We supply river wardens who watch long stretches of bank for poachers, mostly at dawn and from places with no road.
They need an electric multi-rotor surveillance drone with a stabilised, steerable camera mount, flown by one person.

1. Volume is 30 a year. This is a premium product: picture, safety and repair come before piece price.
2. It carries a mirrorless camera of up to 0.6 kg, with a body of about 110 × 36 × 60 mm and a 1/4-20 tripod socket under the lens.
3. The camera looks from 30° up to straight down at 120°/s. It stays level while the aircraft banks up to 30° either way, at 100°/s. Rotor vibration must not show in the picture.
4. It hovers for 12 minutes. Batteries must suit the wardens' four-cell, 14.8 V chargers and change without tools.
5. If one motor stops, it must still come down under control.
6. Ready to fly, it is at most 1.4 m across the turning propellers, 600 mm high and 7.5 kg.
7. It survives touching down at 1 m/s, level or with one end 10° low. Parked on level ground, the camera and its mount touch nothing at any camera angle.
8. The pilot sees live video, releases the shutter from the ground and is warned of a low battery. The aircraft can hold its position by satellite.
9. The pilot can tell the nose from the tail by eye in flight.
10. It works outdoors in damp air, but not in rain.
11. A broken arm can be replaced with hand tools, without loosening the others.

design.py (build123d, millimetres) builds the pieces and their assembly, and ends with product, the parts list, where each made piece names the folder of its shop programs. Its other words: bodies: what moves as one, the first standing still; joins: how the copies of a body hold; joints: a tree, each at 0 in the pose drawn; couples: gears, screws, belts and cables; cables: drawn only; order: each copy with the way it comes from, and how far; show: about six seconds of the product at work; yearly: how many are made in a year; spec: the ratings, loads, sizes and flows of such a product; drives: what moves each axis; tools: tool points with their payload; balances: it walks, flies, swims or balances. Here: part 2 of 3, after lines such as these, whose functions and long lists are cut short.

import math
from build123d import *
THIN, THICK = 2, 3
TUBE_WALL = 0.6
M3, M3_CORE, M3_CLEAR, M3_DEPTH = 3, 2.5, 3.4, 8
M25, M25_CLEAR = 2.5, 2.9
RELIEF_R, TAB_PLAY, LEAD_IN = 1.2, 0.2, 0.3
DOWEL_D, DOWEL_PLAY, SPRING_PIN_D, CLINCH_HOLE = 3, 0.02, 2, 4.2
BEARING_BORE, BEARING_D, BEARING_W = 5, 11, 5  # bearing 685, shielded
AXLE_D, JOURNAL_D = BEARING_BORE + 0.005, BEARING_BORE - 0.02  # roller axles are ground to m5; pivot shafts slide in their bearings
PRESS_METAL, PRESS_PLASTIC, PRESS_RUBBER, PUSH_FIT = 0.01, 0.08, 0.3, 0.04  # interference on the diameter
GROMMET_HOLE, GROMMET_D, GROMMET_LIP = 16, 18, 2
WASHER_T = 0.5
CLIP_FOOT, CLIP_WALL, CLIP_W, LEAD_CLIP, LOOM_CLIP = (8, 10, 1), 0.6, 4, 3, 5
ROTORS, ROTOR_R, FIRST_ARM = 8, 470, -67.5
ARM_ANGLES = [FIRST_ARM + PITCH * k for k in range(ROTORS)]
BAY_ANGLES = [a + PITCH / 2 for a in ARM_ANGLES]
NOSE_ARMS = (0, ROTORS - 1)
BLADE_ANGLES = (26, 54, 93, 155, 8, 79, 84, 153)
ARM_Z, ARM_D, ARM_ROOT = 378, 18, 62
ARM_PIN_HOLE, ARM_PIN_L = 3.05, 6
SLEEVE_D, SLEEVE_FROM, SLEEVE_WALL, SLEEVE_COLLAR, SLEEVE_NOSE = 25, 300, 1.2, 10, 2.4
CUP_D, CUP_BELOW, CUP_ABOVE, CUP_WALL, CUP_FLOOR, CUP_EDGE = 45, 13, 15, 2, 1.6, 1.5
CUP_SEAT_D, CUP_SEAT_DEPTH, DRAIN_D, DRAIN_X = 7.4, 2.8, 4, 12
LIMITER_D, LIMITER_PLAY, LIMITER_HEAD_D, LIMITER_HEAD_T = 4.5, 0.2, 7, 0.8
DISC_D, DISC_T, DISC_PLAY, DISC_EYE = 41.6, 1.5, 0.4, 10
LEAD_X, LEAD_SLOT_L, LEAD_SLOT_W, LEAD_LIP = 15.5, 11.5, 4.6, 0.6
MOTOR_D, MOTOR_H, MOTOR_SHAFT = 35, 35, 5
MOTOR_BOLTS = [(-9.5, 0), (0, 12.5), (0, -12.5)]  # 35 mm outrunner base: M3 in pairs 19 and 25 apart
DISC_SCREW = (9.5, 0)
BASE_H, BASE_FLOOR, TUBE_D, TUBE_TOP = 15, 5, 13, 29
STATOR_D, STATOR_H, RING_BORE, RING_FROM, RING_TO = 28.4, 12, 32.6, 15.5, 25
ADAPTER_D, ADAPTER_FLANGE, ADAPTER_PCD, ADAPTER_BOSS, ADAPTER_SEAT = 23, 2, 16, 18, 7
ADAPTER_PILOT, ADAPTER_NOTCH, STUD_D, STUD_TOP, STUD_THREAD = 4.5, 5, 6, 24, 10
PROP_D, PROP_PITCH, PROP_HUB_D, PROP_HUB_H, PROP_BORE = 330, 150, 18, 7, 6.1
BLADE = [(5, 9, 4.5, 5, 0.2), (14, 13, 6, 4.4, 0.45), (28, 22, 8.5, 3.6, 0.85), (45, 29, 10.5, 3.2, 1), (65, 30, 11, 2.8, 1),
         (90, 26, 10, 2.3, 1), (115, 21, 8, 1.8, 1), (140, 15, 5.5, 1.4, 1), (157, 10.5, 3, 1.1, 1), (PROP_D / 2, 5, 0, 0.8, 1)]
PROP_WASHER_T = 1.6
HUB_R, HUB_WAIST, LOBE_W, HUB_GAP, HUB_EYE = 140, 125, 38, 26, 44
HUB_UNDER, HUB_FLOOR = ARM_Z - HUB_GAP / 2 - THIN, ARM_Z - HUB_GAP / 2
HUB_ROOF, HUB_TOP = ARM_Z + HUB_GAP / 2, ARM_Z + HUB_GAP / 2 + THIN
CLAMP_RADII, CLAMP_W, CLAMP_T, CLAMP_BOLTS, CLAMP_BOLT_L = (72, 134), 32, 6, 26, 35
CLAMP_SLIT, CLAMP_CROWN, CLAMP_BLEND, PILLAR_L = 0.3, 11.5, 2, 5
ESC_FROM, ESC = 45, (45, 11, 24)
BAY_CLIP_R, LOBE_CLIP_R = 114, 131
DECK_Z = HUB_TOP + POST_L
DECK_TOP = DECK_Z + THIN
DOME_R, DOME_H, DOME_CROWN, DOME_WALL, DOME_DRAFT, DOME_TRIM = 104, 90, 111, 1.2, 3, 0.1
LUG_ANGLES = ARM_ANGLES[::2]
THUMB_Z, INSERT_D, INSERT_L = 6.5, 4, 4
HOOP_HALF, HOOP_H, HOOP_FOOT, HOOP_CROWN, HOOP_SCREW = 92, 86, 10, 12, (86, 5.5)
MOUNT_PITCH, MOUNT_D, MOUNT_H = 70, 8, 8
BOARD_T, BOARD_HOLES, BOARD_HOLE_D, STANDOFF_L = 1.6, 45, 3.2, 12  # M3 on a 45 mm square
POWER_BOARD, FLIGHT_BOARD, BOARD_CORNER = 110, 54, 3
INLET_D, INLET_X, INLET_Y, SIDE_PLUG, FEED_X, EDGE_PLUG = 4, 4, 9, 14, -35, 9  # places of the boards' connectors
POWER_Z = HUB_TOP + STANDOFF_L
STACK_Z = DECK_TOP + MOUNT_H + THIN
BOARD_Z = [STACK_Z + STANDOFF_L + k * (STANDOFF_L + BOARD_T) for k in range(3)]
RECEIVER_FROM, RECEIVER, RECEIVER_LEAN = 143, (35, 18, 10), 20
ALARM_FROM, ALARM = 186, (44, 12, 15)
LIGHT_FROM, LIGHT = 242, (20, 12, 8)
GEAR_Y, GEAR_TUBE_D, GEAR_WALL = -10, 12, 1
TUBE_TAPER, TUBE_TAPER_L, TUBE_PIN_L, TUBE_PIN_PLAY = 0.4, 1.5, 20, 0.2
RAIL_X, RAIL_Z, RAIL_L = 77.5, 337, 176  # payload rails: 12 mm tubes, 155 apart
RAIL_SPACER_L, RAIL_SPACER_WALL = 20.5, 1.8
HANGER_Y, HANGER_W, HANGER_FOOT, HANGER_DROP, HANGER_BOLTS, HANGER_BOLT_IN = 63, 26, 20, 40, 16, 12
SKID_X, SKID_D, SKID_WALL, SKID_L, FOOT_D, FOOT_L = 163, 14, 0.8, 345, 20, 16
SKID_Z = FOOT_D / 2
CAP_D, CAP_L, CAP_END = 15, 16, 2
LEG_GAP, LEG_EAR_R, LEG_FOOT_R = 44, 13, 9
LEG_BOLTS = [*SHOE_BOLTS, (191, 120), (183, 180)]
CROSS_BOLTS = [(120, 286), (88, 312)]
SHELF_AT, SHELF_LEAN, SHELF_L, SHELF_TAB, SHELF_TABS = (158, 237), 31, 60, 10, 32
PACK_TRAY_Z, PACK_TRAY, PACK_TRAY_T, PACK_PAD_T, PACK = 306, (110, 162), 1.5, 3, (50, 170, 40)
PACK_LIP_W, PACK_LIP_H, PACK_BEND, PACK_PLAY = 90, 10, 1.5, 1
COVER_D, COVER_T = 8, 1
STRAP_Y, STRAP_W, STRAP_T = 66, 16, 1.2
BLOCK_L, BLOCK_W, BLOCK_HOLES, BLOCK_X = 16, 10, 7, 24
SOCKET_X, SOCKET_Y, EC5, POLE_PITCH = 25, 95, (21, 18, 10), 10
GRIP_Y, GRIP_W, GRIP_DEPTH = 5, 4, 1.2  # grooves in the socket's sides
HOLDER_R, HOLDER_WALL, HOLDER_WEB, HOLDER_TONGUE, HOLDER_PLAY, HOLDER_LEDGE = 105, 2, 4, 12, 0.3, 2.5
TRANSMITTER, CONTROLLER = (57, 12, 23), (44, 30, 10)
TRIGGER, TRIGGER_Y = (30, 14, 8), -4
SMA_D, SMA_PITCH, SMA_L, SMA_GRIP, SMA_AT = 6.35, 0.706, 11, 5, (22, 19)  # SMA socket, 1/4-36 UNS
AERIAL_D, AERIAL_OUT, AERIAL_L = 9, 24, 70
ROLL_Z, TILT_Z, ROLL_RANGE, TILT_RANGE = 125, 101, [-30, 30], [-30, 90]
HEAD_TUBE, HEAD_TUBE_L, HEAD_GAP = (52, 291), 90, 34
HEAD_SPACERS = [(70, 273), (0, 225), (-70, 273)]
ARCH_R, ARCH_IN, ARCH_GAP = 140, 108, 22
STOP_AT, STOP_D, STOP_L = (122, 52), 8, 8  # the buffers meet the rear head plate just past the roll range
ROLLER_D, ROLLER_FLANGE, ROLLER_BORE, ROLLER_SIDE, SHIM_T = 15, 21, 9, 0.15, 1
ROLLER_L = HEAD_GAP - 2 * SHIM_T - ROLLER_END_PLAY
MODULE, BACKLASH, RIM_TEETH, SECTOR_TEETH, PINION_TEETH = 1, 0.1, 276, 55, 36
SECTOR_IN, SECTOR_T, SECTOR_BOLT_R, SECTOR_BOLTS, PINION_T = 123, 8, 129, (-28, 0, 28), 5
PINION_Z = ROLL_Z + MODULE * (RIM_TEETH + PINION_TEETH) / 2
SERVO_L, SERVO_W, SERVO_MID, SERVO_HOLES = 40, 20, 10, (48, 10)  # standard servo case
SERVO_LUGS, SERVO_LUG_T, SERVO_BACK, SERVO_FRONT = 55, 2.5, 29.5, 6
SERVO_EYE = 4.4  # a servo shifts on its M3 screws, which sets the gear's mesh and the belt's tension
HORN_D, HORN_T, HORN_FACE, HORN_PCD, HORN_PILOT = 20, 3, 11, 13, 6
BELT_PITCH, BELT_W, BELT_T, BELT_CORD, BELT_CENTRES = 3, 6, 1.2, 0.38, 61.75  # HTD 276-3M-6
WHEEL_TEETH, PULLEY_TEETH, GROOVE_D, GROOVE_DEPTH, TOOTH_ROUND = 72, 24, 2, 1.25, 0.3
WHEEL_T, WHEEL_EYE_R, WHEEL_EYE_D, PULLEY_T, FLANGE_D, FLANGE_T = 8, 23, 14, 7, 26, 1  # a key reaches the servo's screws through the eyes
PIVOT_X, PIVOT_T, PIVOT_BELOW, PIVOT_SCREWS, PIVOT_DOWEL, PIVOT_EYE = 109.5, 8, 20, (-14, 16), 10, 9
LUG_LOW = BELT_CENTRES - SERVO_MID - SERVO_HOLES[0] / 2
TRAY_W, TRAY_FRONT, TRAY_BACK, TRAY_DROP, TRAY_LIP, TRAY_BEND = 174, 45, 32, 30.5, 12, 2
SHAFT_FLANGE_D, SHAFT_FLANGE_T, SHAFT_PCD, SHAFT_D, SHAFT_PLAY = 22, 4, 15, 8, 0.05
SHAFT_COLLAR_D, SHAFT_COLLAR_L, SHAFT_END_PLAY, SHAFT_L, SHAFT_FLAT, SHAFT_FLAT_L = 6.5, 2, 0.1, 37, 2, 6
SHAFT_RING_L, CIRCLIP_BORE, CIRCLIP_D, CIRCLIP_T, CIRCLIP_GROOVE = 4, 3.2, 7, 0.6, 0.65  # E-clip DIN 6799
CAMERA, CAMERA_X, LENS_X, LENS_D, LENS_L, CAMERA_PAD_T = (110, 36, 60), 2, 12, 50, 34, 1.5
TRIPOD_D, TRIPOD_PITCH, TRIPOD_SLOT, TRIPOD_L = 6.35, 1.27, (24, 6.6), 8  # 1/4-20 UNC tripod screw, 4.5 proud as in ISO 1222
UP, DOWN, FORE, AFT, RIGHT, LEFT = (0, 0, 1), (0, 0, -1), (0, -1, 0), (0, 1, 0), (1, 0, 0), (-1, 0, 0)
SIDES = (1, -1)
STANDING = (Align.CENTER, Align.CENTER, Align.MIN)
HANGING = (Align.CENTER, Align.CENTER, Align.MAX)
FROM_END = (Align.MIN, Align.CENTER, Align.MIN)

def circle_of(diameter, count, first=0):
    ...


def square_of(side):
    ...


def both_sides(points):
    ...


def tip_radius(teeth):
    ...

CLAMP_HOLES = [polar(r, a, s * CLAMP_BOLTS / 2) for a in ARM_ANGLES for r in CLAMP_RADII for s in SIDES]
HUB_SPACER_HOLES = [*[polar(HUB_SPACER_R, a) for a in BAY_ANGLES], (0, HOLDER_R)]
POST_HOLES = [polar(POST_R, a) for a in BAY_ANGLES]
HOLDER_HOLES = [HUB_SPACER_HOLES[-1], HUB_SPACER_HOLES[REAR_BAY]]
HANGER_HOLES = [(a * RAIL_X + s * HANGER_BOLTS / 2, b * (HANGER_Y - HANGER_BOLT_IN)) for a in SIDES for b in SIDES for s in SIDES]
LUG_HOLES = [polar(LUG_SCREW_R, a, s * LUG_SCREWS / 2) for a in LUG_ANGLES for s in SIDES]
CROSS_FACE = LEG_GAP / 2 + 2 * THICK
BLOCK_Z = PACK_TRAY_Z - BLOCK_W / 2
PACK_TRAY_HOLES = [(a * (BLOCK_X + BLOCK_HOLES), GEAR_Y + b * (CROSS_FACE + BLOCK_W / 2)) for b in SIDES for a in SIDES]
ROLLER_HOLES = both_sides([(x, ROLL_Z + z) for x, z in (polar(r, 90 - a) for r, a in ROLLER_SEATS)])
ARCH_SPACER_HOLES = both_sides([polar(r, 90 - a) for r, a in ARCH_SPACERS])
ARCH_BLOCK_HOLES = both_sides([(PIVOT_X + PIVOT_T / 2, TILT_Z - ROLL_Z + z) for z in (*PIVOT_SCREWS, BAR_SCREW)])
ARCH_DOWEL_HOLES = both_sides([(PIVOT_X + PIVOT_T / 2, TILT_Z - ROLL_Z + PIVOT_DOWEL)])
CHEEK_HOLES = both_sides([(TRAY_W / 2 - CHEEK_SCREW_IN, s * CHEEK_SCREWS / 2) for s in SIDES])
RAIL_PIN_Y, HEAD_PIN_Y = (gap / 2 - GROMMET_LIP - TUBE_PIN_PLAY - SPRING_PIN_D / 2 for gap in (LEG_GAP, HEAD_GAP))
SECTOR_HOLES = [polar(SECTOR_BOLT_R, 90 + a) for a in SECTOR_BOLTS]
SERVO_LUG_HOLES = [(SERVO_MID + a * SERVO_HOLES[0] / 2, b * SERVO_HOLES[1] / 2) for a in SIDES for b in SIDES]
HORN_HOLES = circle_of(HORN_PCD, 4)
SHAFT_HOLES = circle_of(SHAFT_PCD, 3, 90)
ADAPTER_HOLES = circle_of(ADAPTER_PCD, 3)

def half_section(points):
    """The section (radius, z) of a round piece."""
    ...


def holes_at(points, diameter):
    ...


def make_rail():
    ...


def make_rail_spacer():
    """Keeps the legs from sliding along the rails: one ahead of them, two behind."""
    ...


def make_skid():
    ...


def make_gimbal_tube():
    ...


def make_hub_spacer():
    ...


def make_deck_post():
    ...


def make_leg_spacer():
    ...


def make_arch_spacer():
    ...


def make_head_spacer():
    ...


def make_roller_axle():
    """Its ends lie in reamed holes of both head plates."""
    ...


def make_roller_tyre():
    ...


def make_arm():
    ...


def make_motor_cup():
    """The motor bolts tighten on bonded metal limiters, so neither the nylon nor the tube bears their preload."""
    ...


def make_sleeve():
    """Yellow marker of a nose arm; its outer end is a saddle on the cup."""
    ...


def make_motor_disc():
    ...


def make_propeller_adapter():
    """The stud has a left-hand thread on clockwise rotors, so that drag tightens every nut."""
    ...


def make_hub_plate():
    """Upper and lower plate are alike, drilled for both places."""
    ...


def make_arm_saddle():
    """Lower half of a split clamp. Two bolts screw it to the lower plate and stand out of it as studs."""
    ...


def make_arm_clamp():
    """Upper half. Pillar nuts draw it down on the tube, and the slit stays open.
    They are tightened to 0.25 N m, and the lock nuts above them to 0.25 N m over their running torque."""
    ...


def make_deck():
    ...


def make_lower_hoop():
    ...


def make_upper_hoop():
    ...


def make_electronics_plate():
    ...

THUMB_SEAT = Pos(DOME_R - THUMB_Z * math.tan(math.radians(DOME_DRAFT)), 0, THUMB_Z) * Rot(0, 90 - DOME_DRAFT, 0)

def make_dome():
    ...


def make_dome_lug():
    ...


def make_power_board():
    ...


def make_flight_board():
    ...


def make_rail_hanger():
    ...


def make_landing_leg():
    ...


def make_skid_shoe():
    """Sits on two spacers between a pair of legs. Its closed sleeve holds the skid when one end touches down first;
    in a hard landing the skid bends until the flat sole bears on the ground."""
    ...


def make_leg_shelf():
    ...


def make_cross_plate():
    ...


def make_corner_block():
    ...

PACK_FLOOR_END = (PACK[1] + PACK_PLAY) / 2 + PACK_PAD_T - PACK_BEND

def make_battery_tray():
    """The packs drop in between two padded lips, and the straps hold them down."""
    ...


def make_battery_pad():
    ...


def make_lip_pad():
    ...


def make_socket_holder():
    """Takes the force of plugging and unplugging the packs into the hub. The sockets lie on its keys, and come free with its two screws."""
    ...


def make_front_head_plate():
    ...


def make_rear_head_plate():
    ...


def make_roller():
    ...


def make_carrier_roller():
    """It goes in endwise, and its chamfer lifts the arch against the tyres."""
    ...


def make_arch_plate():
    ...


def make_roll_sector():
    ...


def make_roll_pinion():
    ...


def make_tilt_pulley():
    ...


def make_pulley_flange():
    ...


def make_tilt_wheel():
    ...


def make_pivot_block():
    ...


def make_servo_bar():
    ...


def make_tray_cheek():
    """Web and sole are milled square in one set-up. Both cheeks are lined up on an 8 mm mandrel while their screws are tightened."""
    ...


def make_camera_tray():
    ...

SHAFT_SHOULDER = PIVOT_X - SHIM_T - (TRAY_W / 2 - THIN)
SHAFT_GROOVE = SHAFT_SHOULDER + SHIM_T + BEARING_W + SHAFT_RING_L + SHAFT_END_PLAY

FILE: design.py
def make_pivot_shaft():
    """The right one is located in its bearing by shim, ring and E-clip; the left one has none of them and floats.
    It draws out toward the camera, which frees the wheel and the belt."""
    body_r, collar = (SHAFT_D - SHAFT_PLAY) / 2, SHAFT_SHOULDER - SHAFT_COLLAR_L
    with BuildPart() as shaft:
        revolve(half_section([(0, -SHAFT_FLANGE_T), (SHAFT_FLANGE_D / 2, -SHAFT_FLANGE_T), (SHAFT_FLANGE_D / 2, 0), (body_r, 0), (body_r, collar),
                              (SHAFT_COLLAR_D / 2, SHAFT_SHOULDER), (JOURNAL_D / 2, SHAFT_SHOULDER), (JOURNAL_D / 2, SHAFT_L), (0, SHAFT_L)]), Axis.Z)
        chamfer(shaft.edges().sort_by(Axis.Z)[-1], LEAD_IN)
        with BuildSketch(Plane.XY.offset(SHAFT_GROOVE)):
            Circle(SHAFT_D / 2)
            Circle(CIRCLIP_BORE / 2, mode=Mode.SUBTRACT)
        extrude(amount=CIRCLIP_GROOVE, mode=Mode.SUBTRACT)
        with Locations((SHAFT_FLAT, 0, SHAFT_L - SHAFT_FLAT_L)):  # the flat turns the potentiometer
            Box(SHAFT_D, SHAFT_D, SHAFT_FLAT_L, align=FROM_END, mode=Mode.SUBTRACT)
        extrude(holes_at(SHAFT_HOLES, M3_CLEAR), -SHAFT_FLANGE_T, mode=Mode.SUBTRACT)
    return shaft.part


def make_camera_pad():
    with BuildPart() as pad:
        with BuildSketch():
            with Locations((CAMERA_X - LENS_X, 0)):
                RectangleRounded(CAMERA[0] - 2 * THIN, CAMERA[1] - THIN, 2 * THICK)
            SlotOverall(*TRIPOD_SLOT, rotation=90, mode=Mode.SUBTRACT)
        extrude(amount=CAMERA_PAD_T)
    return pad.part


# ---- Bought units: motor and propeller

def ring(bore, outside, height):
    with BuildPart() as piece:
        Cylinder(outside / 2, height, align=STANDING)
        Hole(bore / 2)
    return piece.part


def turned(points):
    with BuildPart() as piece:
        revolve(half_section(points), Axis.Z)
    return piece.part


def make_motor_base():
    r, seat = MOTOR_D / 2, BEARING_D / 2
    with BuildPart() as base:
        revolve(half_section([(seat, 0), (r - 1, 0), (r, 2), (r, BASE_H), (r - 1, BASE_H), (r - 1, BASE_FLOOR), (TUBE_D / 2, BASE_FLOOR), (TUBE_D / 2, TUBE_TOP),
                              (seat, TUBE_TOP), (seat, TUBE_TOP - BEARING_W), (seat - 1, TUBE_TOP - BEARING_W), (seat - 1, 2 + BEARING_W), (seat, 2 + BEARING_W)]), Axis.Z)
        extrude(holes_at([*MOTOR_BOLTS, DISC_SCREW], M3), BASE_FLOOR, mode=Mode.SUBTRACT)
        extrude(holes_at(circle_of(23, 4, 45), 6), BASE_FLOOR, mode=Mode.SUBTRACT)
        with Locations((LEAD_X - LEAD_SLOT_W / 2 - LEAD_LIP - TAB_PLAY, 0)):  # lead outlet
            Box(2 * BASE_FLOOR, LEAD_SLOT_L + 2 * (LEAD_LIP + TAB_PLAY), 2 * BASE_FLOOR, align=FROM_END, mode=Mode.SUBTRACT)
        for angle in range(60, 360, 60):  # cooling slots
            with BuildSketch(Plane.YZ.rotated((0, 0, angle)).offset(r)):
                with Locations((0, 9)):
                    SlotOverall(11, 5)
            extrude(amount=-3, mode=Mode.SUBTRACT)
    return base.part


def make_motor_stator():
    """Twelve wound teeth"""
    with BuildPart() as stator:
        Cylinder(STATOR_D / 2, STATOR_H)
        with PolarLocations(STATOR_D / 2, 12, 15):
            Box(11, 1.4, STATOR_H, mode=Mode.SUBTRACT)
        with PolarLocations(STATOR_D / 2 - 3, 12):
            Box(5, 3.8, STATOR_H + 4)
        Hole(TUBE_D / 2)
    return stator.part


def make_motor_rotor():
    """Steel ring with fourteen magnets."""
    with BuildPart() as rotor:
        add(ring(RING_BORE, MOTOR_D, RING_TO - RING_FROM))
        with BuildSketch():
            with PolarLocations(RING_BORE / 2, 14):
                Rectangle(3.4, 5)
            Circle(RING_BORE / 2, mode=Mode.INTERSECT)
        extrude(amount=STATOR_H)
    return rotor.part


def make_motor_bell():
    r, roof = MOTOR_D / 2, MOTOR_H - 4.5
    with BuildPart() as bell:
        revolve(half_section([(MOTOR_SHAFT / 2, TUBE_TOP + 0.1), (3.4, TUBE_TOP + 0.1), (3.4, roof), (RING_BORE / 2, roof), (RING_BORE / 2, RING_TO), (r, RING_TO),
                              (r, MOTOR_H - 3.5), (r - 5, MOTOR_H), (MOTOR_SHAFT / 2, MOTOR_H)]), Axis.Z)
        extrude(holes_at(ADAPTER_HOLES, M25), MOTOR_H, mode=Mode.SUBTRACT)
        extrude(holes_at(circle_of(27, 6, 30), 5), MOTOR_H, mode=Mode.SUBTRACT)
    return bell.part


def make_motor_shaft():
    """With its circlip under the lower bearing."""
    r = MOTOR_SHAFT / 2 - 0.02
    return turned([(0, 0.3), (r, 0.3), (r, 1.2), (4, 1.2), (4, 1.9), (r, 1.9), (r, MOTOR_H + 3), (0, MOTOR_H + 3)])


def blade_section(hand, radius, chord, ahead, thickness, share):
    angle = share * math.atan(PROP_PITCH / (2 * math.pi * radius))
    along, across = Vector(0, hand * math.cos(angle), math.sin(angle)), Vector(0, -hand * math.sin(angle), math.cos(angle))
    nose = Vector(radius, 0, PROP_HUB_H / 2) + along * ahead
    back = [(0, 0), (0.08, 0.35), (0.35, 0.62), (0.7, 0.45), (1, 0)]
    face = [(0, 0), (0.08, -0.27), (0.35, -0.38), (0.7, -0.22), (1, 0)]
    return Face(Wire([Edge.make_spline([nose - along * (c * chord) + across * (t * thickness) for c, t in side], parameters=[0, 1, 2, 3, 4]) for side in (back, face)]))


def propeller(hand):
    """Two blades; hand 1 lifts when it turns anticlockwise, seen from above."""
    with BuildPart() as prop:
        blade = loft([blade_section(hand, *row) for row in BLADE])
        add(blade, rotation=(0, 0, 180))
        Cylinder(PROP_HUB_D / 2, PROP_HUB_H, rotation=(0, 0, 90), align=STANDING)
        Hole(PROP_BORE / 2, PROP_HUB_D)
    return prop.part


def make_propeller_ccw():
    return propeller(1)


def make_propeller_cw():
    return propeller(-1)


# ---- Bought units: electrics, servos and camera

def case(size, radius, align=FROM_END):
    with BuildPart() as box:
        Box(*size, align=align)
        fillet(box.edges(), radius)
    return box.part


def make_radio_receiver():
    with BuildPart() as receiver:
        add(saddle_case(RECEIVER))
        with Locations(Pos(RECEIVER[0] - 4, 4, ARM_D / 2 + 3) * Rot(-RECEIVER_LEAN, 35, 0)):  # aerial
            Cylinder(1.5, 16, align=STANDING)
    return receiver.part


def saddle_case(size):
    """A small case whose hollow foot lies on an arm."""
    with BuildPart() as box:
        with Locations((0, 0, ARM_D / 2 - 2)):
            add(case(size, 1.5))
        Cylinder(ARM_D / 2 + 0.05, 3 * size[0], rotation=(0, 90, 0), mode=Mode.SUBTRACT)
    return box.part


SMA_SEAT = Pos(SMA_AT[0], TRANSMITTER[1] / 2 + SMA_L - SMA_GRIP, SMA_AT[1]) * Rot(-90, 0, 0)


def make_video_transmitter():
    with BuildPart() as transmitter:
        add(case(TRANSMITTER, 0.5, STANDING))
        with Locations(SMA_SEAT * Pos(0, 0, SMA_GRIP)):
            Cylinder(SMA_D / 2, SMA_L, align=HANGING)
    return transmitter.part


def make_video_aerial():
    """Screws on along z; the whip points along x."""
    r = AERIAL_D / 2
    with BuildPart() as aerial:
        Cylinder(r, AERIAL_OUT + r, align=STANDING)
        Cylinder(SMA_D / 2, SMA_GRIP, align=STANDING, mode=Mode.SUBTRACT)
        with Locations(Pos(0, 0, AERIAL_OUT) * Rot(0, 90, 0)):
            Cone(r - 0.5, r - 1.5, AERIAL_L, align=STANDING)
        fillet(aerial.edges().sort_by(Axis.X)[-1], 2)
    return aerial.part


def make_navigation_board():
    with BuildPart() as board:
        add(make_flight_board())
        with BuildSketch(Plane.XY.offset(BOARD_T)):  # processor, compass and card holder
            Rectangle(14, 14)
            with Locations((-16, 0), (17, 0)):
                Rectangle(8, 12)
        extrude(amount=1.5)
        with Locations(*[(0, s * (FLIGHT_BOARD / 2 - 3), BOARD_T) for s in SIDES]):
            Box(10, 6, 4.2, align=STANDING)
    return board.part


def make_satellite_receiver():
    with BuildPart() as board:
        add(make_flight_board())
        with Locations((0, 0, BOARD_T)):  # patch antenna
            Box(25, 25, 4.5, align=STANDING)
        with Locations((0, 3 - FLIGHT_BOARD / 2, BOARD_T)):
            Box(10, 6, 4.2, align=STANDING)
    return board.part


def make_battery_socket():
    with BuildPart() as socket:
        Box(*EC5, align=(Align.CENTER, Align.MIN, Align.MAX))
        with Locations((0, EC5[1], -EC5[2] / 2)):
            Box(EC5[0] - 3, EC5[1], EC5[2] - 3, mode=Mode.SUBTRACT)
        with Locations(*both_sides([(EC5[0] / 2, GRIP_Y)])):
            Box(2 * GRIP_DEPTH, GRIP_W, EC5[2], align=HANGING, mode=Mode.SUBTRACT)
    return socket.part


def make_battery_plug():
    with BuildPart() as plug:
        Box(EC5[0], EC5[1], EC5[2] - 1, align=(Align.CENTER, Align.MIN, Align.CENTER))
        Box(EC5[0] - 3, EC5[1], EC5[2] - 3)
    return plug.part


def make_battery_strap():
    height = PACK_TRAY_T + PACK_PAD_T + PACK[2]
    with BuildPart() as strap:
        with BuildSketch(Plane.XZ):
            with Locations((0, height / 2)):
                RectangleRounded(2 * (PACK[0] + STRAP_T), height + 2 * STRAP_T, STRAP_T)
                Rectangle(2 * PACK[0], height, mode=Mode.SUBTRACT)
        extrude(amount=STRAP_W / 2, both=True)
    return strap.part


def make_servo():
    """The origin lies on the output axis, in the face of the lugs."""
    with BuildPart() as servo:
        with BuildSketch(Plane.XY.offset(-SERVO_BACK)):
            with Locations((SERVO_MID, 0)):
                RectangleRounded(SERVO_L, SERVO_W, 2)
        extrude(amount=SERVO_BACK + SERVO_FRONT)
        with BuildSketch():
            with Locations((SERVO_MID, 0)):
                RectangleRounded(SERVO_LUGS, SERVO_W - 2, 1)
            add(holes_at(SERVO_LUG_HOLES, SERVO_EYE), mode=Mode.SUBTRACT)
        extrude(amount=-SERVO_LUG_T)
        Cylinder(HORN_PILOT / 2 + 0.03, SERVO_FRONT, align=STANDING, mode=Mode.SUBTRACT)
    return servo.part


def make_servo_horn():
    r, under = HORN_PILOT / 2 - 0.02, HORN_FACE - HORN_T
    with BuildPart() as horn:
        revolve(half_section([(0, 0.1), (r, 0.1), (r, SERVO_FRONT + 0.1), (4.5, SERVO_FRONT + 0.1), (4.5, under), (HORN_D / 2, under),
                              (HORN_D / 2, HORN_FACE), (r, HORN_FACE), (r, HORN_FACE + 3), (0, HORN_FACE + 3)]), Axis.Z)
        extrude(holes_at(HORN_HOLES, M25), HORN_FACE, mode=Mode.SUBTRACT)
    return horn.part


def belt_outline(grown):
    big, small = tip_radius(WHEEL_TEETH) + grown, tip_radius(PULLEY_TEETH) + grown
    lean = math.degrees(math.asin((big - small) / BELT_CENTRES))
    with BuildSketch() as outline:
        with BuildLine():
            top = CenterArc((0, BELT_CENTRES), small, lean, 180 - 2 * lean)
            bottom = CenterArc((0, 0), big, 180 - lean, 180 + 2 * lean)
            Line(top @ 1, bottom @ 0)
            Line(bottom @ 1, top @ 0)
        make_face()
    return outline.sketch


def make_tilt_belt():
    # The belt's teeth are left off
    with BuildPart() as belt:
        extrude(belt_outline(BELT_T), BELT_W, dir=UP)
        extrude(belt_outline(0), BELT_W, dir=UP, mode=Mode.SUBTRACT)
    return belt.part


def make_tilt_potentiometer():
    with BuildPart() as body:
        with BuildSketch():
            with Locations((0, LUG_LOW / 2)):
                RectangleRounded(18, LUG_LOW + 7, 2)
            add(holes_at(both_sides([(SERVO_HOLES[1] / 2, LUG_LOW)]), M3_CLEAR), mode=Mode.SUBTRACT)
        extrude(amount=SERVO_LUG_T)
        Cylinder(8, 5, align=STANDING)
        Hole(4.05)
    return body.part


def make_potentiometer_rotor():
    with BuildPart() as rotor:
        Cylinder(4, 4, align=STANDING)
        with BuildSketch():
            Circle((JOURNAL_D - PUSH_FIT) / 2)
            with Locations((SHAFT_FLAT, 0)):
                Rectangle(SHAFT_D, SHAFT_D, align=(Align.MIN, Align.CENTER), mode=Mode.SUBTRACT)
        extrude(amount=4, mode=Mode.SUBTRACT)
    return rotor.part


def make_camera():
    """The origin is the tripod socket, under the lens axis."""
    width, depth, height = CAMERA
    middle, lens_z, r = CAMERA_X - LENS_X, TRAY_DROP - CAMERA_PAD_T, LENS_D / 2
    grip = middle - width / 2 + 16
    with BuildPart() as camera:
        with BuildSketch():
            with Locations((middle, 0)):
                RectangleRounded(width, depth, 8)
            with Locations((grip, -depth / 2)):
                RectangleRounded(28, 26, 11)
        extrude(amount=height)
        fillet(camera.edges().group_by(Axis.Z)[-1], 4)
        with BuildSketch(Plane.XY.offset(height - 4)):  # finder hump
            RectangleRounded(44, depth - 2, 8)
        with BuildSketch(Plane.XY.offset(height + 12)):
            RectangleRounded(26, depth - 10, 6)
        loft()
        with Locations((grip + 14, 2, height), (34, 2, height)):  # dials
            Cylinder(8, 5, align=STANDING)
        with Locations((grip, -depth / 2, height)):  # shutter button
            Cylinder(4.5, 2, align=STANDING)
        with Locations(Pos(0, -depth / 2, lens_z) * Rot(90, 0, 0)):
            add(turned([(0, 0), (r + 1, 0), (r + 1, 5), (r - 1, 5), (r - 1, 9), (r, 9), (r, 22), (r - 1, 22), (r - 1, 25), (r - 0.5, 25), (r - 0.5, LENS_L),
                        (r - 4, LENS_L), (r - 9, LENS_L - 4), (0, LENS_L - 2)]))
        Cylinder(TRIPOD_D / 2, 7, align=STANDING, mode=Mode.SUBTRACT)
    return camera.part


# ---- Standard parts

BUTTON_HEADS = {2.2: (4.2, 1.8), 2.5: (4.7, 1.4), 3: (5.7, 1.65)}


def button_screw(d, length):
    head_d, head_h = BUTTON_HEADS[d]
    with BuildPart() as screw:
        with BuildSketch(Plane.XZ):
            with BuildLine():
                side = Polyline((0.42 * d, head_h), (0, head_h), (0, -length), (d / 2, -length), (d / 2, 0), (head_d / 2, 0), (head_d / 2, 0.25))
                RadiusArc(side @ 0, side @ 1, d)
            make_face()
        revolve(axis=Axis.Z)
        with BuildSketch(Plane.XY.offset(head_h)):
            RegularPolygon(d / 3, 6, major_radius=False)
        extrude(amount=-1, mode=Mode.SUBTRACT)
    return screw.part


def make_clamp_bolt():
    with BuildPart() as bolt:
        Cylinder(2.75, 3, align=STANDING)
        Cylinder(M3 / 2, CLAMP_BOLT_L, align=HANGING)
        with BuildSketch(Plane.XY.offset(3)):
            RegularPolygon(1.25, 6, major_radius=False)
        extrude(amount=-1.6, mode=Mode.SUBTRACT)
    return bolt.part


def thumb_screw(d, length, head_d, head_h):
    return turned([(0, -length), (d / 2, -length), (d / 2, 0), (head_d / 2, 0), (head_d / 2, head_h - 0.5), (head_d / 2 - 0.5, head_h), (0, head_h)])


def nut(d, flats, height, collar=0):
    with BuildPart() as piece:
        with BuildSketch():
            RegularPolygon(flats / 2, 6, major_radius=False)
        extrude(amount=height)
        if collar:
            with Locations((0, 0, height)):
                Cone(0.47 * flats, 0.4 * flats, collar, align=STANDING)
        Hole(d / 2)
    return piece.part


def pin(d, length):
    with BuildPart() as piece:
        Cylinder(d / 2, length, align=STANDING)
        chamfer(piece.edges().filter_by(GeomType.CIRCLE), d / 10)
    return piece.part


def make_clinch_nut():
    return turned([(M3 / 2, -0.9), (CLINCH_HOLE / 2, -0.9), (CLINCH_HOLE / 2, 0), (3.15, 0), (3.15, 1.5), (M3 / 2, 1.5)])


def make_circlip():
    with BuildPart() as clip:
        add(ring(CIRCLIP_BORE, CIRCLIP_D, CIRCLIP_T))
        Box(CIRCLIP_D, 0.85 * CIRCLIP_BORE, CIRCLIP_T, align=FROM_END, mode=Mode.SUBTRACT)
    return clip.part


def make_compression_limiter():
    length, bore = CUP_BELOW - CUP_SEAT_DEPTH + CUP_ABOVE - DISC_T, 1.6
    return turned([(bore, -LIMITER_HEAD_T), (LIMITER_HEAD_D / 2, -LIMITER_HEAD_T), (LIMITER_HEAD_D / 2, 0), (LIMITER_D / 2, 0), (LIMITER_D / 2, length), (bore, length)])


def make_standoff():
    with BuildPart() as standoff:
        with BuildSketch():
            RegularPolygon(2.75, 6, major_radius=False)
        extrude(amount=STANDOFF_L)
        Cylinder(M3 / 2, 6, align=HANGING)
        with Locations((0, 0, STANDOFF_L)):
            Hole(M3 / 2, 7)
    return standoff.part


def make_rubber_mount():
    r = MOUNT_D / 2
    return turned([(0, -6), (M3 / 2, -6), (M3 / 2, 0), (r, 0), (r, MOUNT_H), (M3 / 2, MOUNT_H), (M3 / 2, MOUNT_H - 4.6), (0, MOUNT_H - 4.6)])


def make_grommet():
    bore, groove, lip, side = (GEAR_TUBE_D - PRESS_RUBBER) / 2, GROMMET_HOLE / 2, GROMMET_D / 2, THICK / 2
    half = [(groove, side), (lip, side), (lip, side + GROMMET_LIP - 0.8), (lip - 0.8, side + GROMMET_LIP), (bore, side + GROMMET_LIP)]
    return turned(half + [(r, -z) for r, z in reversed(half)])


def make_screw_cover():
    with BuildPart() as cover:
        Cylinder(COVER_D / 2, COVER_T, align=STANDING)
    return cover.part


def make_lead_grommet():
    with BuildPart() as grommet:
        with BuildSketch(Plane.XY.offset(-LEAD_LIP), Plane.XY.offset(DISC_T)):
            SlotOverall(LEAD_SLOT_L + 2 * LEAD_LIP, LEAD_SLOT_W + 2 * LEAD_LIP, rotation=90)
        extrude(amount=LEAD_LIP)
        with BuildSketch():
            SlotOverall(LEAD_SLOT_L, LEAD_SLOT_W, rotation=90)
        extrude(amount=DISC_T)
        with BuildSketch():
            SlotOverall(LEAD_SLOT_L - 2 * LEAD_LIP, LEAD_SLOT_W - 2 * LEAD_LIP, rotation=90)
        extrude(amount=2 * DISC_T, both=True, mode=Mode.SUBTRACT)
    return grommet.part


def make_arm_grommet():
    plug = (ARM_D + PRESS_RUBBER) / 2 - TUBE_WALL
    return turned([(plug - 1.4, -1.5), (ARM_D / 2, -1.5), (ARM_D / 2, 0), (plug, 0), (plug, 5), (plug - 1.4, 5)])


def end_cap(tube_d, diameter, length):
    r, bore, depth = diameter / 2, (tube_d - PRESS_RUBBER) / 2, length - CAP_END
    return turned([(0, 0), (bore, 0), (bore, -depth), (tube_d / 2 + 1, -depth), (r, -depth / 3), (r, CAP_END - 1), (r - 1, CAP_END), (0, CAP_END)])


def make_tube_cap():
    return end_cap(GEAR_TUBE_D, CAP_D, CAP_L)


def make_skid_foot():
    return end_cap(SKID_D, FOOT_D, FOOT_L)


def cable_clip(bore):
    """The lead runs along x."""
    with BuildPart() as clip:
        Box(*CLIP_FOOT, align=STANDING)
        with Locations(Pos(0, 0, clip_height(bore)) * Rot(0, 90, 0)):
            Cylinder(bore / 2 + CLIP_WALL, CLIP_W)
            Hole(bore / 2)
    return clip.part


def clip_height(bore):
    return CLIP_WALL + 0.2 + bore / 2


# ---- Places

def facing(point, way):
    """A place whose z points the given way: a screw's head lies on that side."""
    return Location(Plane(origin=point, z_dir=way))


def upright(y, thickness):
    """A plate drawn as seen from the nose, with its middle at y."""
    return Pos(0, y + thickness / 2, 0) * Rot(90, 0, 0)


def flat(points, z, way):
    return [facing((x, y, z), way) for x, y in points]


def fore_aft(points, reach, side, rise=0):
    """Places on the undercarriage at (x, z), looking outward from its rear (1) or front (-1)."""
    return [facing((x, GEAR_Y + side * reach, z + rise), (0, side, 0)) for x, z in points]


def on(place, points, z):
    return [place * Pos(x, y, z) for x, y in points]


GEAR = Pos(0, GEAR_Y, 0)
HALF_TURNS = [Rot(0, 0, 0), Rot(0, 0, 180)]
FLIP, LYING = Rot(180, 0, 0), Rot(-90, 0, 0)
ARMS = [Rot(0, 0, a) * Pos(0, 0, ARM_Z) for a in ARM_ANGLES]
CUPS = [arm * Pos(ROTOR_R, 0, 0) for arm in ARMS]
MOTORS = [cup * Pos(0, 0, CUP_ABOVE) for cup in CUPS]
BELLS = [Pos(motor.position) * Rot(0, 0, a) for motor, a in zip(MOTORS, BLADE_ANGLES)]
ADAPTERS = [bell * Pos(0, 0, MOTOR_H) for bell in BELLS]
PROPS = [adapter * Pos(0, 0, ADAPTER_SEAT) for adapter in ADAPTERS]
CLAMPS = [arm * Pos(r - CLAMP_T / 2, 0, 0) * Location(Plane.YZ) for arm in ARMS for r in CLAMP_RADII]
LUGS = [Pos(0, 0, DECK_TOP) * Rot(0, 0, a) for a in LUG_ANGLES]
SHELVES = [GEAR * turn * Pos(SHELF_AT[0], 0, SHELF_AT[1]) * Rot(0, 90 - SHELF_LEAN, 0) * Pos(0, 0, -THIN / 2) for turn in HALF_TURNS]
SHOES = [GEAR * turn * Pos(SKID_X, 0, SKID_Z) * Rot(90, 0, 0) for turn in HALF_TURNS]
# The left pack and its connector lie turned over: plus is outboard on both sides, and on the same pole of each keyed plug.
PACKS = [Pos(s * PACK[0] / 2, 0, PACK_TRAY_Z + PACK_TRAY_T + PACK_PAD_T + PACK[2] / 2) * Rot(0, 90 - 90 * s, 0) for s in SIDES]
PACK_SOCKETS = [Pos(s * SOCKET_X, SOCKET_Y, HUB_UNDER - EC5[2] / 2) * Rot(0, 90 - 90 * s, 0) for s in SIDES]
ROLL = GEAR * Pos(0, 0, ROLL_Z)
TILT = GEAR * Pos(0, 0, TILT_Z)
PIVOTS = [TILT * turn * Location(Plane.YZ) for turn in HALF_TURNS]  # right and left, z outward along the tilt axis
ROLL_SERVO = GEAR * Pos(0, HEAD_GAP / 2 + THICK, PINION_Z) * Rot(90, 0, 0)
ROLL_HORN = ROLL_SERVO * Rot(0, 0, 180 / PINION_TEETH)
TILT_SERVO = PIVOTS[0] * Pos(0, BELT_CENTRES, PIVOT_X - SERVO_LUG_T) * Rot(0, 0, -90) * FLIP
PULLEY_X = PIVOT_X - SERVO_LUG_T - HORN_FACE - FLANGE_T - PULLEY_T / 2
POTENTIOMETER = PIVOTS[1] * Pos(0, 0, PIVOT_X + PIVOT_T)
CAMERA_SEAT = TILT * Pos(LENS_X, 0, -TRAY_DROP)
TRANSMITTER_SEAT = SHELVES[0] * Pos(0, LEG_GAP / 2 - TRANSMITTER[1] / 2 - 1, THIN)
TRIGGER_SEAT = SHELVES[0] * Pos(0, TRIGGER_Y, THIN)
CONTROLLER_SEAT = SHELVES[1] * Pos(0, 0, THIN)
ALARM_SEAT = ARMS[3] * Pos(ALARM_FROM, 0, 0) * Rot(90, 0, 0)
RECEIVER_SEAT = ARMS[2] * Pos(RECEIVER_FROM, 0, 0) * Rot(RECEIVER_LEAN, 0, 0)
LIGHT_SEAT = ARMS[5] * Pos(LIGHT_FROM, 0, 0)
ARCH_FACE, HEAD_FACE, LEG_FACE = ARCH_GAP / 2 + THIN, HEAD_GAP / 2 + THICK, LEG_GAP / 2 + THICK
RAIL_FREE = HANGER_Y - THICK - GROMMET_LIP
RAIL_SPACERS_Y = (-RAIL_FREE, RAIL_FREE - RAIL_SPACER_L, RAIL_FREE - 2 * RAIL_SPACER_L)
ENDS = {"rear": 1, "front": -1}
ARCH_LEAD_R, ARCH_CLIPS, HEAD_CLIP, TRAY_CLIP = 124, (55, 125), (60, 262), (70, 14)
SHAFT_HEADS = [[p * FLIP for p in on(pivot, SHAFT_HOLES, TRAY_W / 2 - THIN - SHAFT_FLANGE_T)] for pivot in PIVOTS]

# Small standard parts by the site where they go in.
M3X6, M3X8, M3X12, PLAIN_NUT, MOTOR_BOLT, ADAPTER_SCREW, PINION_SCREW, PULLEY_SCREW = (
    f"{piece}, thread lock" for piece in ("Screw M3x6", "Screw M3x8", "Screw M3x12", "Nut M3", "Motor bolt", "Adapter screw", "Pinion screw", "Pulley screw"))
SITES = {
    M3X6: {
        "discs": [motor * Pos(*DISC_SCREW, -DISC_T) * FLIP for motor in MOTORS],
        "power board": flat(square_of(BOARD_HOLES), POWER_Z + BOARD_T, UP),
        "mounts": flat(square_of(MOUNT_PITCH), STACK_Z, UP),
        "stack": flat(square_of(BOARD_HOLES), BOARD_Z[-1] + BOARD_T, UP),
        **{f"{end} axles": fore_aft(ROLLER_HOLES, HEAD_FACE + WASHER_T, s) for end, s in ENDS.items()}},
    M3X8: {
        "under spacers": flat([p for p in HUB_SPACER_HOLES if p not in HOLDER_HOLES], HUB_UNDER, DOWN),
        "over spacers": flat(HUB_SPACER_HOLES, HUB_TOP, UP),
        "under posts": flat(POST_HOLES, HUB_ROOF, DOWN),
        "over posts": flat(POST_HOLES, DECK_TOP, UP),
        "battery tray": flat(PACK_TRAY_HOLES, PACK_TRAY_Z + PACK_TRAY_T, UP),
        "hangers": flat(HANGER_HOLES, HUB_FLOOR + WASHER_T, UP),
        "cheeks": [p * FLIP for p in on(TILT, CHEEK_HOLES, -TRAY_DROP - THIN)],
        "tilt servo": on(TILT_SERVO, SERVO_LUG_HOLES, WASHER_T),
        "potentiometer": on(POTENTIOMETER, both_sides([(SERVO_HOLES[1] / 2, LUG_LOW)]), SERVO_LUG_T),
        **{f"{end} legs": fore_aft(both_sides(LEG_BOLTS), LEG_FACE, s) for end, s in ENDS.items()},
        **{f"{end} corners": fore_aft(both_sides([(BLOCK_X, BLOCK_Z)]), -LEG_FACE, -s) for end, s in ENDS.items()},
        **{f"{end} head": fore_aft(HEAD_SPACERS, HEAD_FACE, s) for end, s in ENDS.items()},
        **{f"{end} arch": fore_aft(ARCH_SPACER_HOLES + ARCH_BLOCK_HOLES, ARCH_FACE, s, ROLL_Z) for end, s in ENDS.items()}},
    M3X12: {
        "socket holder": flat(HOLDER_HOLES, HUB_UNDER - HOLDER_WEB, DOWN),
        **{f"{end} cross plate": fore_aft(both_sides(CROSS_BOLTS), CROSS_FACE, s) for end, s in ENDS.items()}},
    "Bolt M3x12": {
        "roll servo": [p * FLIP for p in on(ROLL_SERVO, SERVO_LUG_HOLES, -SERVO_LUG_T - WASHER_T)],
        "left shaft": SHAFT_HEADS[1]},
    "Bolt M3x16": {
        "sector": fore_aft(SECTOR_HOLES, ARCH_FACE, 1, ROLL_Z),
        "buffers": fore_aft(both_sides([STOP_AT]), ARCH_FACE + STOP_L, 1, ROLL_Z)},
    "Bolt M3x20": {"wheel": SHAFT_HEADS[0]},
    "Washer M3": {
        "roll servo": [p * FLIP for p in on(ROLL_SERVO, SERVO_LUG_HOLES, -SERVO_LUG_T)],
        "tilt servo": on(TILT_SERVO, SERVO_LUG_HOLES, 0),
        "hangers": flat(HANGER_HOLES, HUB_FLOOR, UP),
        **{f"{end} axles": fore_aft(ROLLER_HOLES, HEAD_FACE, s) for end, s in ENDS.items()}},

    "Spring pin": {
        "rails": flat([(a * RAIL_X, GEAR_Y + b * RAIL_PIN_Y) for b in SIDES for a in SIDES], RAIL_Z - TUBE_PIN_L / 2, UP),
        "head": flat([(a * HEAD_TUBE[0], GEAR_Y + b * HEAD_PIN_Y) for b in SIDES for a in SIDES], HEAD_TUBE[1] - TUBE_PIN_L / 2, UP),
        "skids": [facing((s * SKID_X - TUBE_PIN_L / 2, GEAR_Y, SKID_Z), RIGHT) for s in SIDES]},
    "Lock nut": {
        "clamps": [Rot(0, 0, a) * Pos(r, s * CLAMP_BOLTS / 2, HUB_TOP) for a in ARM_ANGLES for r in CLAMP_RADII for s in SIDES],
        "roll servo": on(ROLL_SERVO, SERVO_LUG_HOLES, THICK),
        "sector": fore_aft(SECTOR_HOLES, SECTOR_T - ARCH_GAP / 2, -1, ROLL_Z),
        "buffers": fore_aft(both_sides([STOP_AT]), -ARCH_GAP / 2, -1, ROLL_Z),
        "wheel": on(PIVOTS[0], SHAFT_HOLES, TRAY_W / 2 + WHEEL_T),
        "left shaft": on(PIVOTS[1], SHAFT_HOLES, TRAY_W / 2)},
    PLAIN_NUT: {
        "power board": flat(square_of(BOARD_HOLES), HUB_ROOF, DOWN),
        "mounts": flat(square_of(MOUNT_PITCH), DECK_Z, DOWN),
        "stack": flat(square_of(BOARD_HOLES), STACK_Z - THIN, DOWN)},
    "Cable clip": {
        "hub": [Pos(BAY_CLIP_R, SIDE_PLUG, HUB_TOP), *[Rot(0, 0, ARM_ANGLES[k]) * Pos(LOBE_CLIP_R, 0, HUB_TOP) for k in (3, 5)]],
        "head": [GEAR * Pos(x, HEAD_FACE, z) * Rot(-90, 0, 0) for x, z in both_sides([HEAD_CLIP])],
        "arch": [ROLL * Rot(0, 90 - a, 0) * Pos(0, -ARCH_GAP / 2, ARCH_LEAD_R) * Rot(-90, 0, 0) for a in ARCH_CLIPS],
        "tray": [TILT * Pos(*TRAY_CLIP, -TRAY_DROP) * Rot(0, 0, 90)]},
    "Standoff": {
        "power board": flat(square_of(BOARD_HOLES), HUB_TOP, UP),
        **{f"tier {k + 1}": flat(square_of(BOARD_HOLES), z - STANDOFF_L, UP) for k, z in enumerate(BOARD_Z)}},
    "Grommet": {
        "hangers": [facing((a * RAIL_X, b * (HANGER_Y - THICK / 2), RAIL_Z), AFT) for b in SIDES for a in SIDES],
        "ears": [p for s in SIDES for p in fore_aft(both_sides([(RAIL_X, RAIL_Z)]), LEG_FACE - THICK / 2, s)],
        "cross plates": [p for s in SIDES for p in fore_aft(both_sides([HEAD_TUBE]), CROSS_FACE - THICK / 2, s)],
        "head plates": [p for s in SIDES for p in fore_aft(both_sides([HEAD_TUBE]), HEAD_FACE - THICK / 2, s)]},
}


def places(piece):
    return [place for site in SITES[piece].values() for place in site]


if __name__ == "__main__":
    hub_plate, clamp, clamp_bolt, hub_spacer, post = make_hub_plate(), make_arm_clamp(), make_clamp_bolt(), make_hub_spacer(), make_deck_post()
    arm, arm_grommet, cup, sleeve, disc = make_arm(), make_arm_grommet(), make_motor_cup(), make_sleeve(), make_motor_disc()
    motor_base, stator, rotor, bell, motor_shaft = make_motor_base(), make_motor_stator(), make_motor_rotor(), make_motor_bell(), make_motor_shaft()
    adapter, prop_ccw, prop_cw = make_propeller_adapter(), make_propeller_ccw(), make_propeller_cw()
    prop_washer, prop_nut, lock_nut = ring(6.4, PROP_HUB_D, PROP_WASHER_T), nut(STUD_D, 10, 5.2, 1.8), nut(M3, 5.5, 2.4, 1.6)
    bearing, inner_ring, outer_ring = ring(BEARING_BORE, BEARING_D, BEARING_W), ring(BEARING_BORE, 6.9, BEARING_W), ring(7.1, BEARING_D, BEARING_W)
    esc, standoff, mount = case(ESC, 2), make_standoff(), make_rubber_mount()
    lug, insert, dome_screw = make_dome_lug(), turned([(M3 / 2, 0), (INSERT_D / 2, 0), (INSERT_D / 2, -INSERT_L), (M3 / 2, -INSERT_L)]), thumb_screw(M3, 6, 12, 2.5)
    hanger, rail, rail_spacer, skid, cap, grommet = make_rail_hanger(), make_rail(), make_rail_spacer(), make_skid(), make_tube_cap(), make_grommet()
    leg, leg_spacer, shelf, cross_plate, corner_block = make_landing_leg(), make_leg_spacer(), make_leg_shelf(), make_cross_plate(), make_corner_block()
    pack, strap, socket, plug = case(PACK, 3, STANDING), make_battery_strap(), make_battery_socket(), make_battery_plug()
    gimbal_tube, roller, axle, shim = make_gimbal_tube(), make_roller(), make_roller_axle(), ring(5.1, 7, SHIM_T)
    arch_plate, arch_spacer, pivot_block, servo_bar = make_arch_plate(), make_arch_spacer(), make_pivot_block(), make_servo_bar()
    servo, horn, flange, pivot_shaft, buffer = make_servo(), make_servo_horn(), make_pulley_flange(), make_pivot_shaft(), ring(3.2, STOP_D, STOP_L)
    saddle, pillar_nut, arm_dowel, limiter = make_arm_saddle(), nut(M3, 5.5, PILLAR_L), pin(DOWEL_D, ARM_PIN_L), make_compression_limiter()
    shoe, foot, spring_pin, clinch_nut = make_skid_shoe(), make_skid_foot(), pin(SPRING_PIN_D, TUBE_PIN_L), make_clinch_nut()
    carrier, tyre, head_spacer, arch_dowel, cheek = make_carrier_roller(), make_roller_tyre(), make_head_spacer(), pin(DOWEL_D, 2 * ARCH_FACE), make_tray_cheek()
    lead_grommet, lip_pad, screw_cover = make_lead_grommet(), make_lip_pad(), make_screw_cover()
    m3 = {length: button_screw(M3, length) for length in (6, 8, 12, 16, 20, 30)}
    m25 = {length: button_screw(M25, length) for length in (6, 8, 12)}
    lug_screw, plain_nut, washer, clip = button_screw(2.2, 9.5), nut(M3, 5.5, 2.4), ring(3.2, 7, WASHER_T), cable_clip(LEAD_CLIP)
    bearing_seats = [p for s in SIDES for p in fore_aft(ROLLER_HOLES, ROLLER_L / 2 - BEARING_W, s)] + [p * Pos(0, 0, PIVOT_X) for p in PIVOTS]

    assembly = Compound(children=[
        *[Pos(0, 0, z) * hub_plate for z in (HUB_UNDER, HUB_ROOF)],  # Hub plate
        *[p * saddle for p in CLAMPS],  # Arm saddle
        *[p * Pos(CLAMP_RADII[0], 0, -HUB_GAP / 2) * arm_dowel for p in ARMS],  # Arm dowel
        *[p * clamp for p in CLAMPS],  # Arm clamp
        *[p * Pos(0, 0, -THIN - PILLAR_L) * pillar_nut for p in SITES["Lock nut"]["clamps"]],  # Pillar nut
        *[p * clamp_bolt for p in flat(CLAMP_HOLES, HUB_UNDER, DOWN)],  # Clamp bolt
        *[p * hub_spacer for p in flat(HUB_SPACER_HOLES, HUB_FLOOR, UP)],  # Hub spacer
        *[p * Pos(ARM_ROOT, 0, 0) * arm for p in ARMS],  # Arm
        *[p * facing((ARM_ROOT, 0, 0), RIGHT) * arm_grommet for p in ARMS],  # Arm grommet
        *[p * cup for p in CUPS[1:-1]],  # Motor cup
        *[CUPS[k] * cup for k in NOSE_ARMS],  # Nose cup
        *[ARMS[k] * Pos(SLEEVE_FROM, 0, 0) * sleeve for k in NOSE_ARMS],  # Sleeve
        *[p * Pos(0, 0, -DISC_T) * disc for p in MOTORS],  # Motor disc
        *[p * Pos(LEAD_X, 0, -DISC_T) * lead_grommet for p in MOTORS],  # Lead grommet
        *[p * limiter for c in CUPS for p in on(c, MOTOR_BOLTS, CUP_SEAT_DEPTH - CUP_BELOW)],  # Compression limiter
        *[p * FLIP * m3[30] for c in CUPS for p in on(c, MOTOR_BOLTS, CUP_SEAT_DEPTH - CUP_BELOW - LIMITER_HEAD_T)],  # Motor bolt, thread lock
        *[p * motor_base for p in MOTORS],  # Motor base
        *[p * Pos(0, 0, RING_FROM + STATOR_H / 2) * stator for p in MOTORS],  # Motor stator
        *[p * Pos(0, 0, z) * bearing for p in MOTORS for z in (2, TUBE_TOP - BEARING_W)],  # Motor bearing
        *[p * Pos(0, 0, RING_FROM) * rotor for p in BELLS],  # Motor rotor
        *[p * bell for p in BELLS],  # Motor bell
        *[p * motor_shaft for p in BELLS],  # Motor shaft
        *[p * adapter for p in ADAPTERS[0::2]],  # Propeller adapter RH
        *[p * adapter for p in ADAPTERS[1::2]],  # Propeller adapter LH
        *[p * m25[6] for a in ADAPTERS for p in on(a, ADAPTER_HOLES, ADAPTER_FLANGE)],  # Adapter screw, thread lock
        *[p * prop_ccw for p in PROPS[0::2]],  # Propeller CCW
        *[p * prop_cw for p in PROPS[1::2]],  # Propeller CW
        *[p * Pos(0, 0, PROP_HUB_H) * prop_washer for p in PROPS],  # Washer M6
        *[p * Pos(0, 0, PROP_HUB_H + PROP_WASHER_T) * prop_nut for p in PROPS[0::2]],  # Nut M6 RH
        *[p * Pos(0, 0, PROP_HUB_H + PROP_WASHER_T) * prop_nut for p in PROPS[1::2]],  # Nut M6 LH
        *[Rot(0, 0, a) * Pos(ESC_FROM, 0, HUB_FLOOR) * esc for a in BAY_ANGLES],  # Speed controller
        Pos(0, 0, POWER_Z) * make_power_board(),  # Power board-1
        *[p * post for p in flat(POST_HOLES, HUB_TOP, UP)],  # Deck post
        Pos(0, 0, DECK_Z) * make_deck(),  # Deck-1
        *[p * mount for p in flat(square_of(MOUNT_PITCH), DECK_TOP, UP)],  # Rubber mount
        Pos(0, 0, STACK_Z - THIN) * make_electronics_plate(),  # Electronics plate-1
        Pos(0, 0, BOARD_Z[0]) * make_flight_board(),  # Flight board-1
        Pos(0, 0, BOARD_Z[1]) * make_navigation_board(),  # Navigation board-1
        Pos(0, 0, BOARD_Z[2]) * make_satellite_receiver(),  # Satellite receiver-1
        LUGS[0] * upright(0, THICK) * make_lower_hoop(),  # Lower hoop-1
        LUGS[1] * upright(0, THICK) * make_upper_hoop(),  # Upper hoop-1
        *[p * lug for p in LUGS],  # Dome lug
        *[p * THUMB_SEAT * Pos(0, 0, -DOME_WALL - 0.1) * insert for p in LUGS],  # Insert
        *[p * lug_screw for p in flat(LUG_HOLES, DECK_Z, DOWN)],  # Lug screw
        *[p * upright(0, THICK) * Pos(*HOOP_SCREW, THICK) * lug_screw for p in LUGS],  # Lug screw
        Pos(0, 0, DECK_TOP) * make_dome(),  # Dome-1
        *[p * THUMB_SEAT * dome_screw for p in LUGS],  # Thumb screw
        RECEIVER_SEAT * make_radio_receiver(),  # Radio receiver-1
        ALARM_SEAT * saddle_case(ALARM),  # Battery alarm-1
        LIGHT_SEAT * saddle_case(LIGHT),  # Tail light-1
        *[Pos(a * RAIL_X, 0, 0) * turn * Pos(0, HANGER_Y, HUB_UNDER) * FLIP * hanger for turn in HALF_TURNS for a in SIDES],  # Rail hanger
        *[p * clinch_nut for p in flat(HANGER_HOLES, HUB_UNDER - THICK, DOWN)],  # Clinch nut
        *[Pos(s * RAIL_X, -RAIL_L / 2, RAIL_Z) * LYING * rail for s in SIDES],  # Rail
        *[facing((s * RAIL_X, y, RAIL_Z), AFT) * rail_spacer for y in RAIL_SPACERS_Y for s in SIDES],  # Rail spacer
        *[facing((a * RAIL_X, b * RAIL_L / 2, RAIL_Z), (0, b, 0)) * cap for b in SIDES for a in SIDES],  # Rail cap
        *[GEAR * Pos(0, s * (LEG_FACE - THICK / 2), 0) * turn * upright(0, THICK) * leg for s in SIDES for turn in HALF_TURNS],  # Landing leg
        *[p * leg_spacer for p in fore_aft(both_sides(LEG_BOLTS + CROSS_BOLTS), -LEG_GAP / 2, 1)],  # Leg spacer
        *[p * shelf for p in SHELVES],  # Leg shelf
        *[GEAR * upright(s * (CROSS_FACE - THICK / 2), THICK) * cross_plate for s in SIDES],  # Cross plate
        *[p * shoe for p in SHOES],  # Skid shoe
        *[p * Pos(0, 0, -SKID_L / 2) * Rot(0, 0, 90) * skid for p in SHOES],  # Skid
        *[p * foot for s in SIDES for p in fore_aft(both_sides([(SKID_X, SKID_Z)]), SKID_L / 2, s)],  # Skid foot
        *[Pos(x, y, BLOCK_Z) * Rot(0, 180 * (x < 0), 0) * Pos(-BLOCK_HOLES / 2, 0, 0) * corner_block for x, y in PACK_TRAY_HOLES],  # Corner block
        Pos(0, 0, PACK_TRAY_Z) * make_battery_tray(),  # Battery tray-1
        Pos(0, 0, PACK_TRAY_Z + PACK_TRAY_T) * make_battery_pad(),  # Battery pad-1
        *[p * Pos(0, 0, BUTTON_HEADS[M3][1]) * screw_cover for p in SITES[M3X8]["battery tray"]],  # Screw cover
        *[turn * Pos(0, PACK_FLOOR_END + PACK_BEND, PACK_TRAY_Z + PACK_TRAY_T + PACK_BEND) * Rot(90, 0, 0) * lip_pad for turn in HALF_TURNS],  # Lip pad
        *[p * Pos(0, 0, -PACK[2] / 2) * pack for p in PACKS],  # Battery
        *[Pos(0, s * STRAP_Y, PACK_TRAY_Z) * strap for s in SIDES],  # Battery strap
        Pos(0, 0, HUB_UNDER) * make_socket_holder(),  # Socket holder-1
        *[p * Pos(0, 0, EC5[2] / 2) * socket for p in PACK_SOCKETS],  # Battery socket
        *[p * Pos(0, EC5[1], 0) * plug for p in PACK_SOCKETS],  # Battery plug
        TRANSMITTER_SEAT * make_video_transmitter(),  # Video transmitter-1
        TRANSMITTER_SEAT * SMA_SEAT * Rot(0, 0, SHELF_LEAN) * make_video_aerial(),  # Video aerial-1
        TRIGGER_SEAT * case(TRIGGER, 2, STANDING),  # Camera trigger-1
        CONTROLLER_SEAT * case(CONTROLLER, 2, STANDING),  # Gimbal controller-1
        *[GEAR * Pos(x, -HEAD_TUBE_L / 2, z) * LYING * gimbal_tube for x, z in both_sides([HEAD_TUBE])],  # Gimbal tube
        *[p * cap for s in SIDES for p in fore_aft(both_sides([HEAD_TUBE]), HEAD_TUBE_L / 2, s)],  # Tube cap
        GEAR * upright(HEAD_FACE - THICK / 2, THICK) * make_rear_head_plate(),  # Rear head plate-1
        GEAR * upright(THICK / 2 - HEAD_FACE, THICK) * make_front_head_plate(),  # Front head plate-1
        *[p * head_spacer for p in fore_aft(HEAD_SPACERS, -HEAD_GAP / 2, 1)],  # Head spacer
        *[p * roller for p in fore_aft(ROLLER_HOLES[::3], 0, 1)],  # Roller
        *[p * tyre for p in fore_aft(ROLLER_HOLES[::3], -ARCH_FACE, 1)],  # Roller tyre
        *[p * carrier for p in fore_aft(ROLLER_HOLES[1:3], 0, 1)],  # Carrier roller
        *[p * axle for p in fore_aft(ROLLER_HOLES, -HEAD_FACE, 1)],  # Roller axle
        *[p * shim for s in SIDES for p in fore_aft(ROLLER_HOLES, ROLLER_L / 2, s)],  # Shim
        *[p * inner_ring for p in bearing_seats],  # Bearing inner ring
        *[p * outer_ring for p in bearing_seats],  # Bearing outer ring
        *[p * servo for p in (ROLL_SERVO, TILT_SERVO)],  # Servo
        *[p * horn for p in (ROLL_HORN, TILT_SERVO)],  # Servo horn
        ROLL_HORN * Pos(0, 0, HORN_FACE) * make_roll_pinion(),  # Roll pinion-1
        *[p * m25[8] for p in on(ROLL_HORN, HORN_HOLES, HORN_FACE + PINION_T)],  # Pinion screw, thread lock
        *[ROLL * upright(s * (ARCH_FACE - THIN / 2), THIN) * arch_plate for s in SIDES],  # Arch plate
        *[p * arch_spacer for p in fore_aft(ARCH_SPACER_HOLES, -ARCH_GAP / 2, 1, ROLL_Z)],  # Arch spacer
        ROLL * upright((ARCH_GAP - SECTOR_T) / 2, SECTOR_T) * make_roll_sector(),  # Roll sector-1
        *[p * buffer for p in fore_aft(both_sides([STOP_AT]), ARCH_FACE, 1, ROLL_Z)],  # Roll buffer
        *[p * Pos(0, 0, PIVOT_X) * pivot_block for p in PIVOTS],  # Pivot block
        *[p * arch_dowel for p in fore_aft(ARCH_DOWEL_HOLES, -ARCH_FACE, 1, ROLL_Z)],  # Arch dowel
        *[p * Pos(0, 0, PIVOT_X) * servo_bar for p in PIVOTS],  # Servo bar
        TILT_SERVO * Pos(0, 0, HORN_FACE + FLANGE_T) * make_tilt_pulley(),  # Tilt pulley-1
        *[TILT_SERVO * Pos(0, 0, HORN_FACE + z) * flange for z in (0, FLANGE_T + PULLEY_T)],  # Pulley flange
        *[p * m25[12] for p in on(TILT_SERVO, HORN_HOLES, HORN_FACE + PULLEY_T + 2 * FLANGE_T)],  # Pulley screw, thread lock
        PIVOTS[0] * Pos(0, 0, PULLEY_X - BELT_W / 2) * make_tilt_belt(),  # Tilt belt-1
        PIVOTS[0] * Pos(0, 0, TRAY_W / 2) * make_tilt_wheel(),  # Tilt wheel-1
        POTENTIOMETER * make_tilt_potentiometer(),  # Tilt potentiometer-1
        POTENTIOMETER * Pos(0, 0, 0.5) * make_potentiometer_rotor(),  # Potentiometer rotor-1
        *[p * Pos(0, 0, TRAY_W / 2 - THIN) * pivot_shaft for p in PIVOTS],  # Pivot shaft
        PIVOTS[0] * Pos(0, 0, PIVOT_X - SHIM_T) * shim,  # Shim-9
        PIVOTS[0] * Pos(0, 0, PIVOT_X + BEARING_W) * ring(5.1, 7, SHAFT_RING_L),  # Shaft ring-1
        PIVOTS[0] * Pos(0, 0, TRAY_W / 2 - THIN + SHAFT_GROOVE) * make_circlip(),  # Circlip-1
        *[p * Pos(0, 0, TRAY_W / 2) * Rot(0, 180, 0) * cheek for p in PIVOTS],  # Tray cheek
        TILT * make_camera_tray(),  # Camera tray-1
        CAMERA_SEAT * make_camera_pad(),  # Camera pad-1
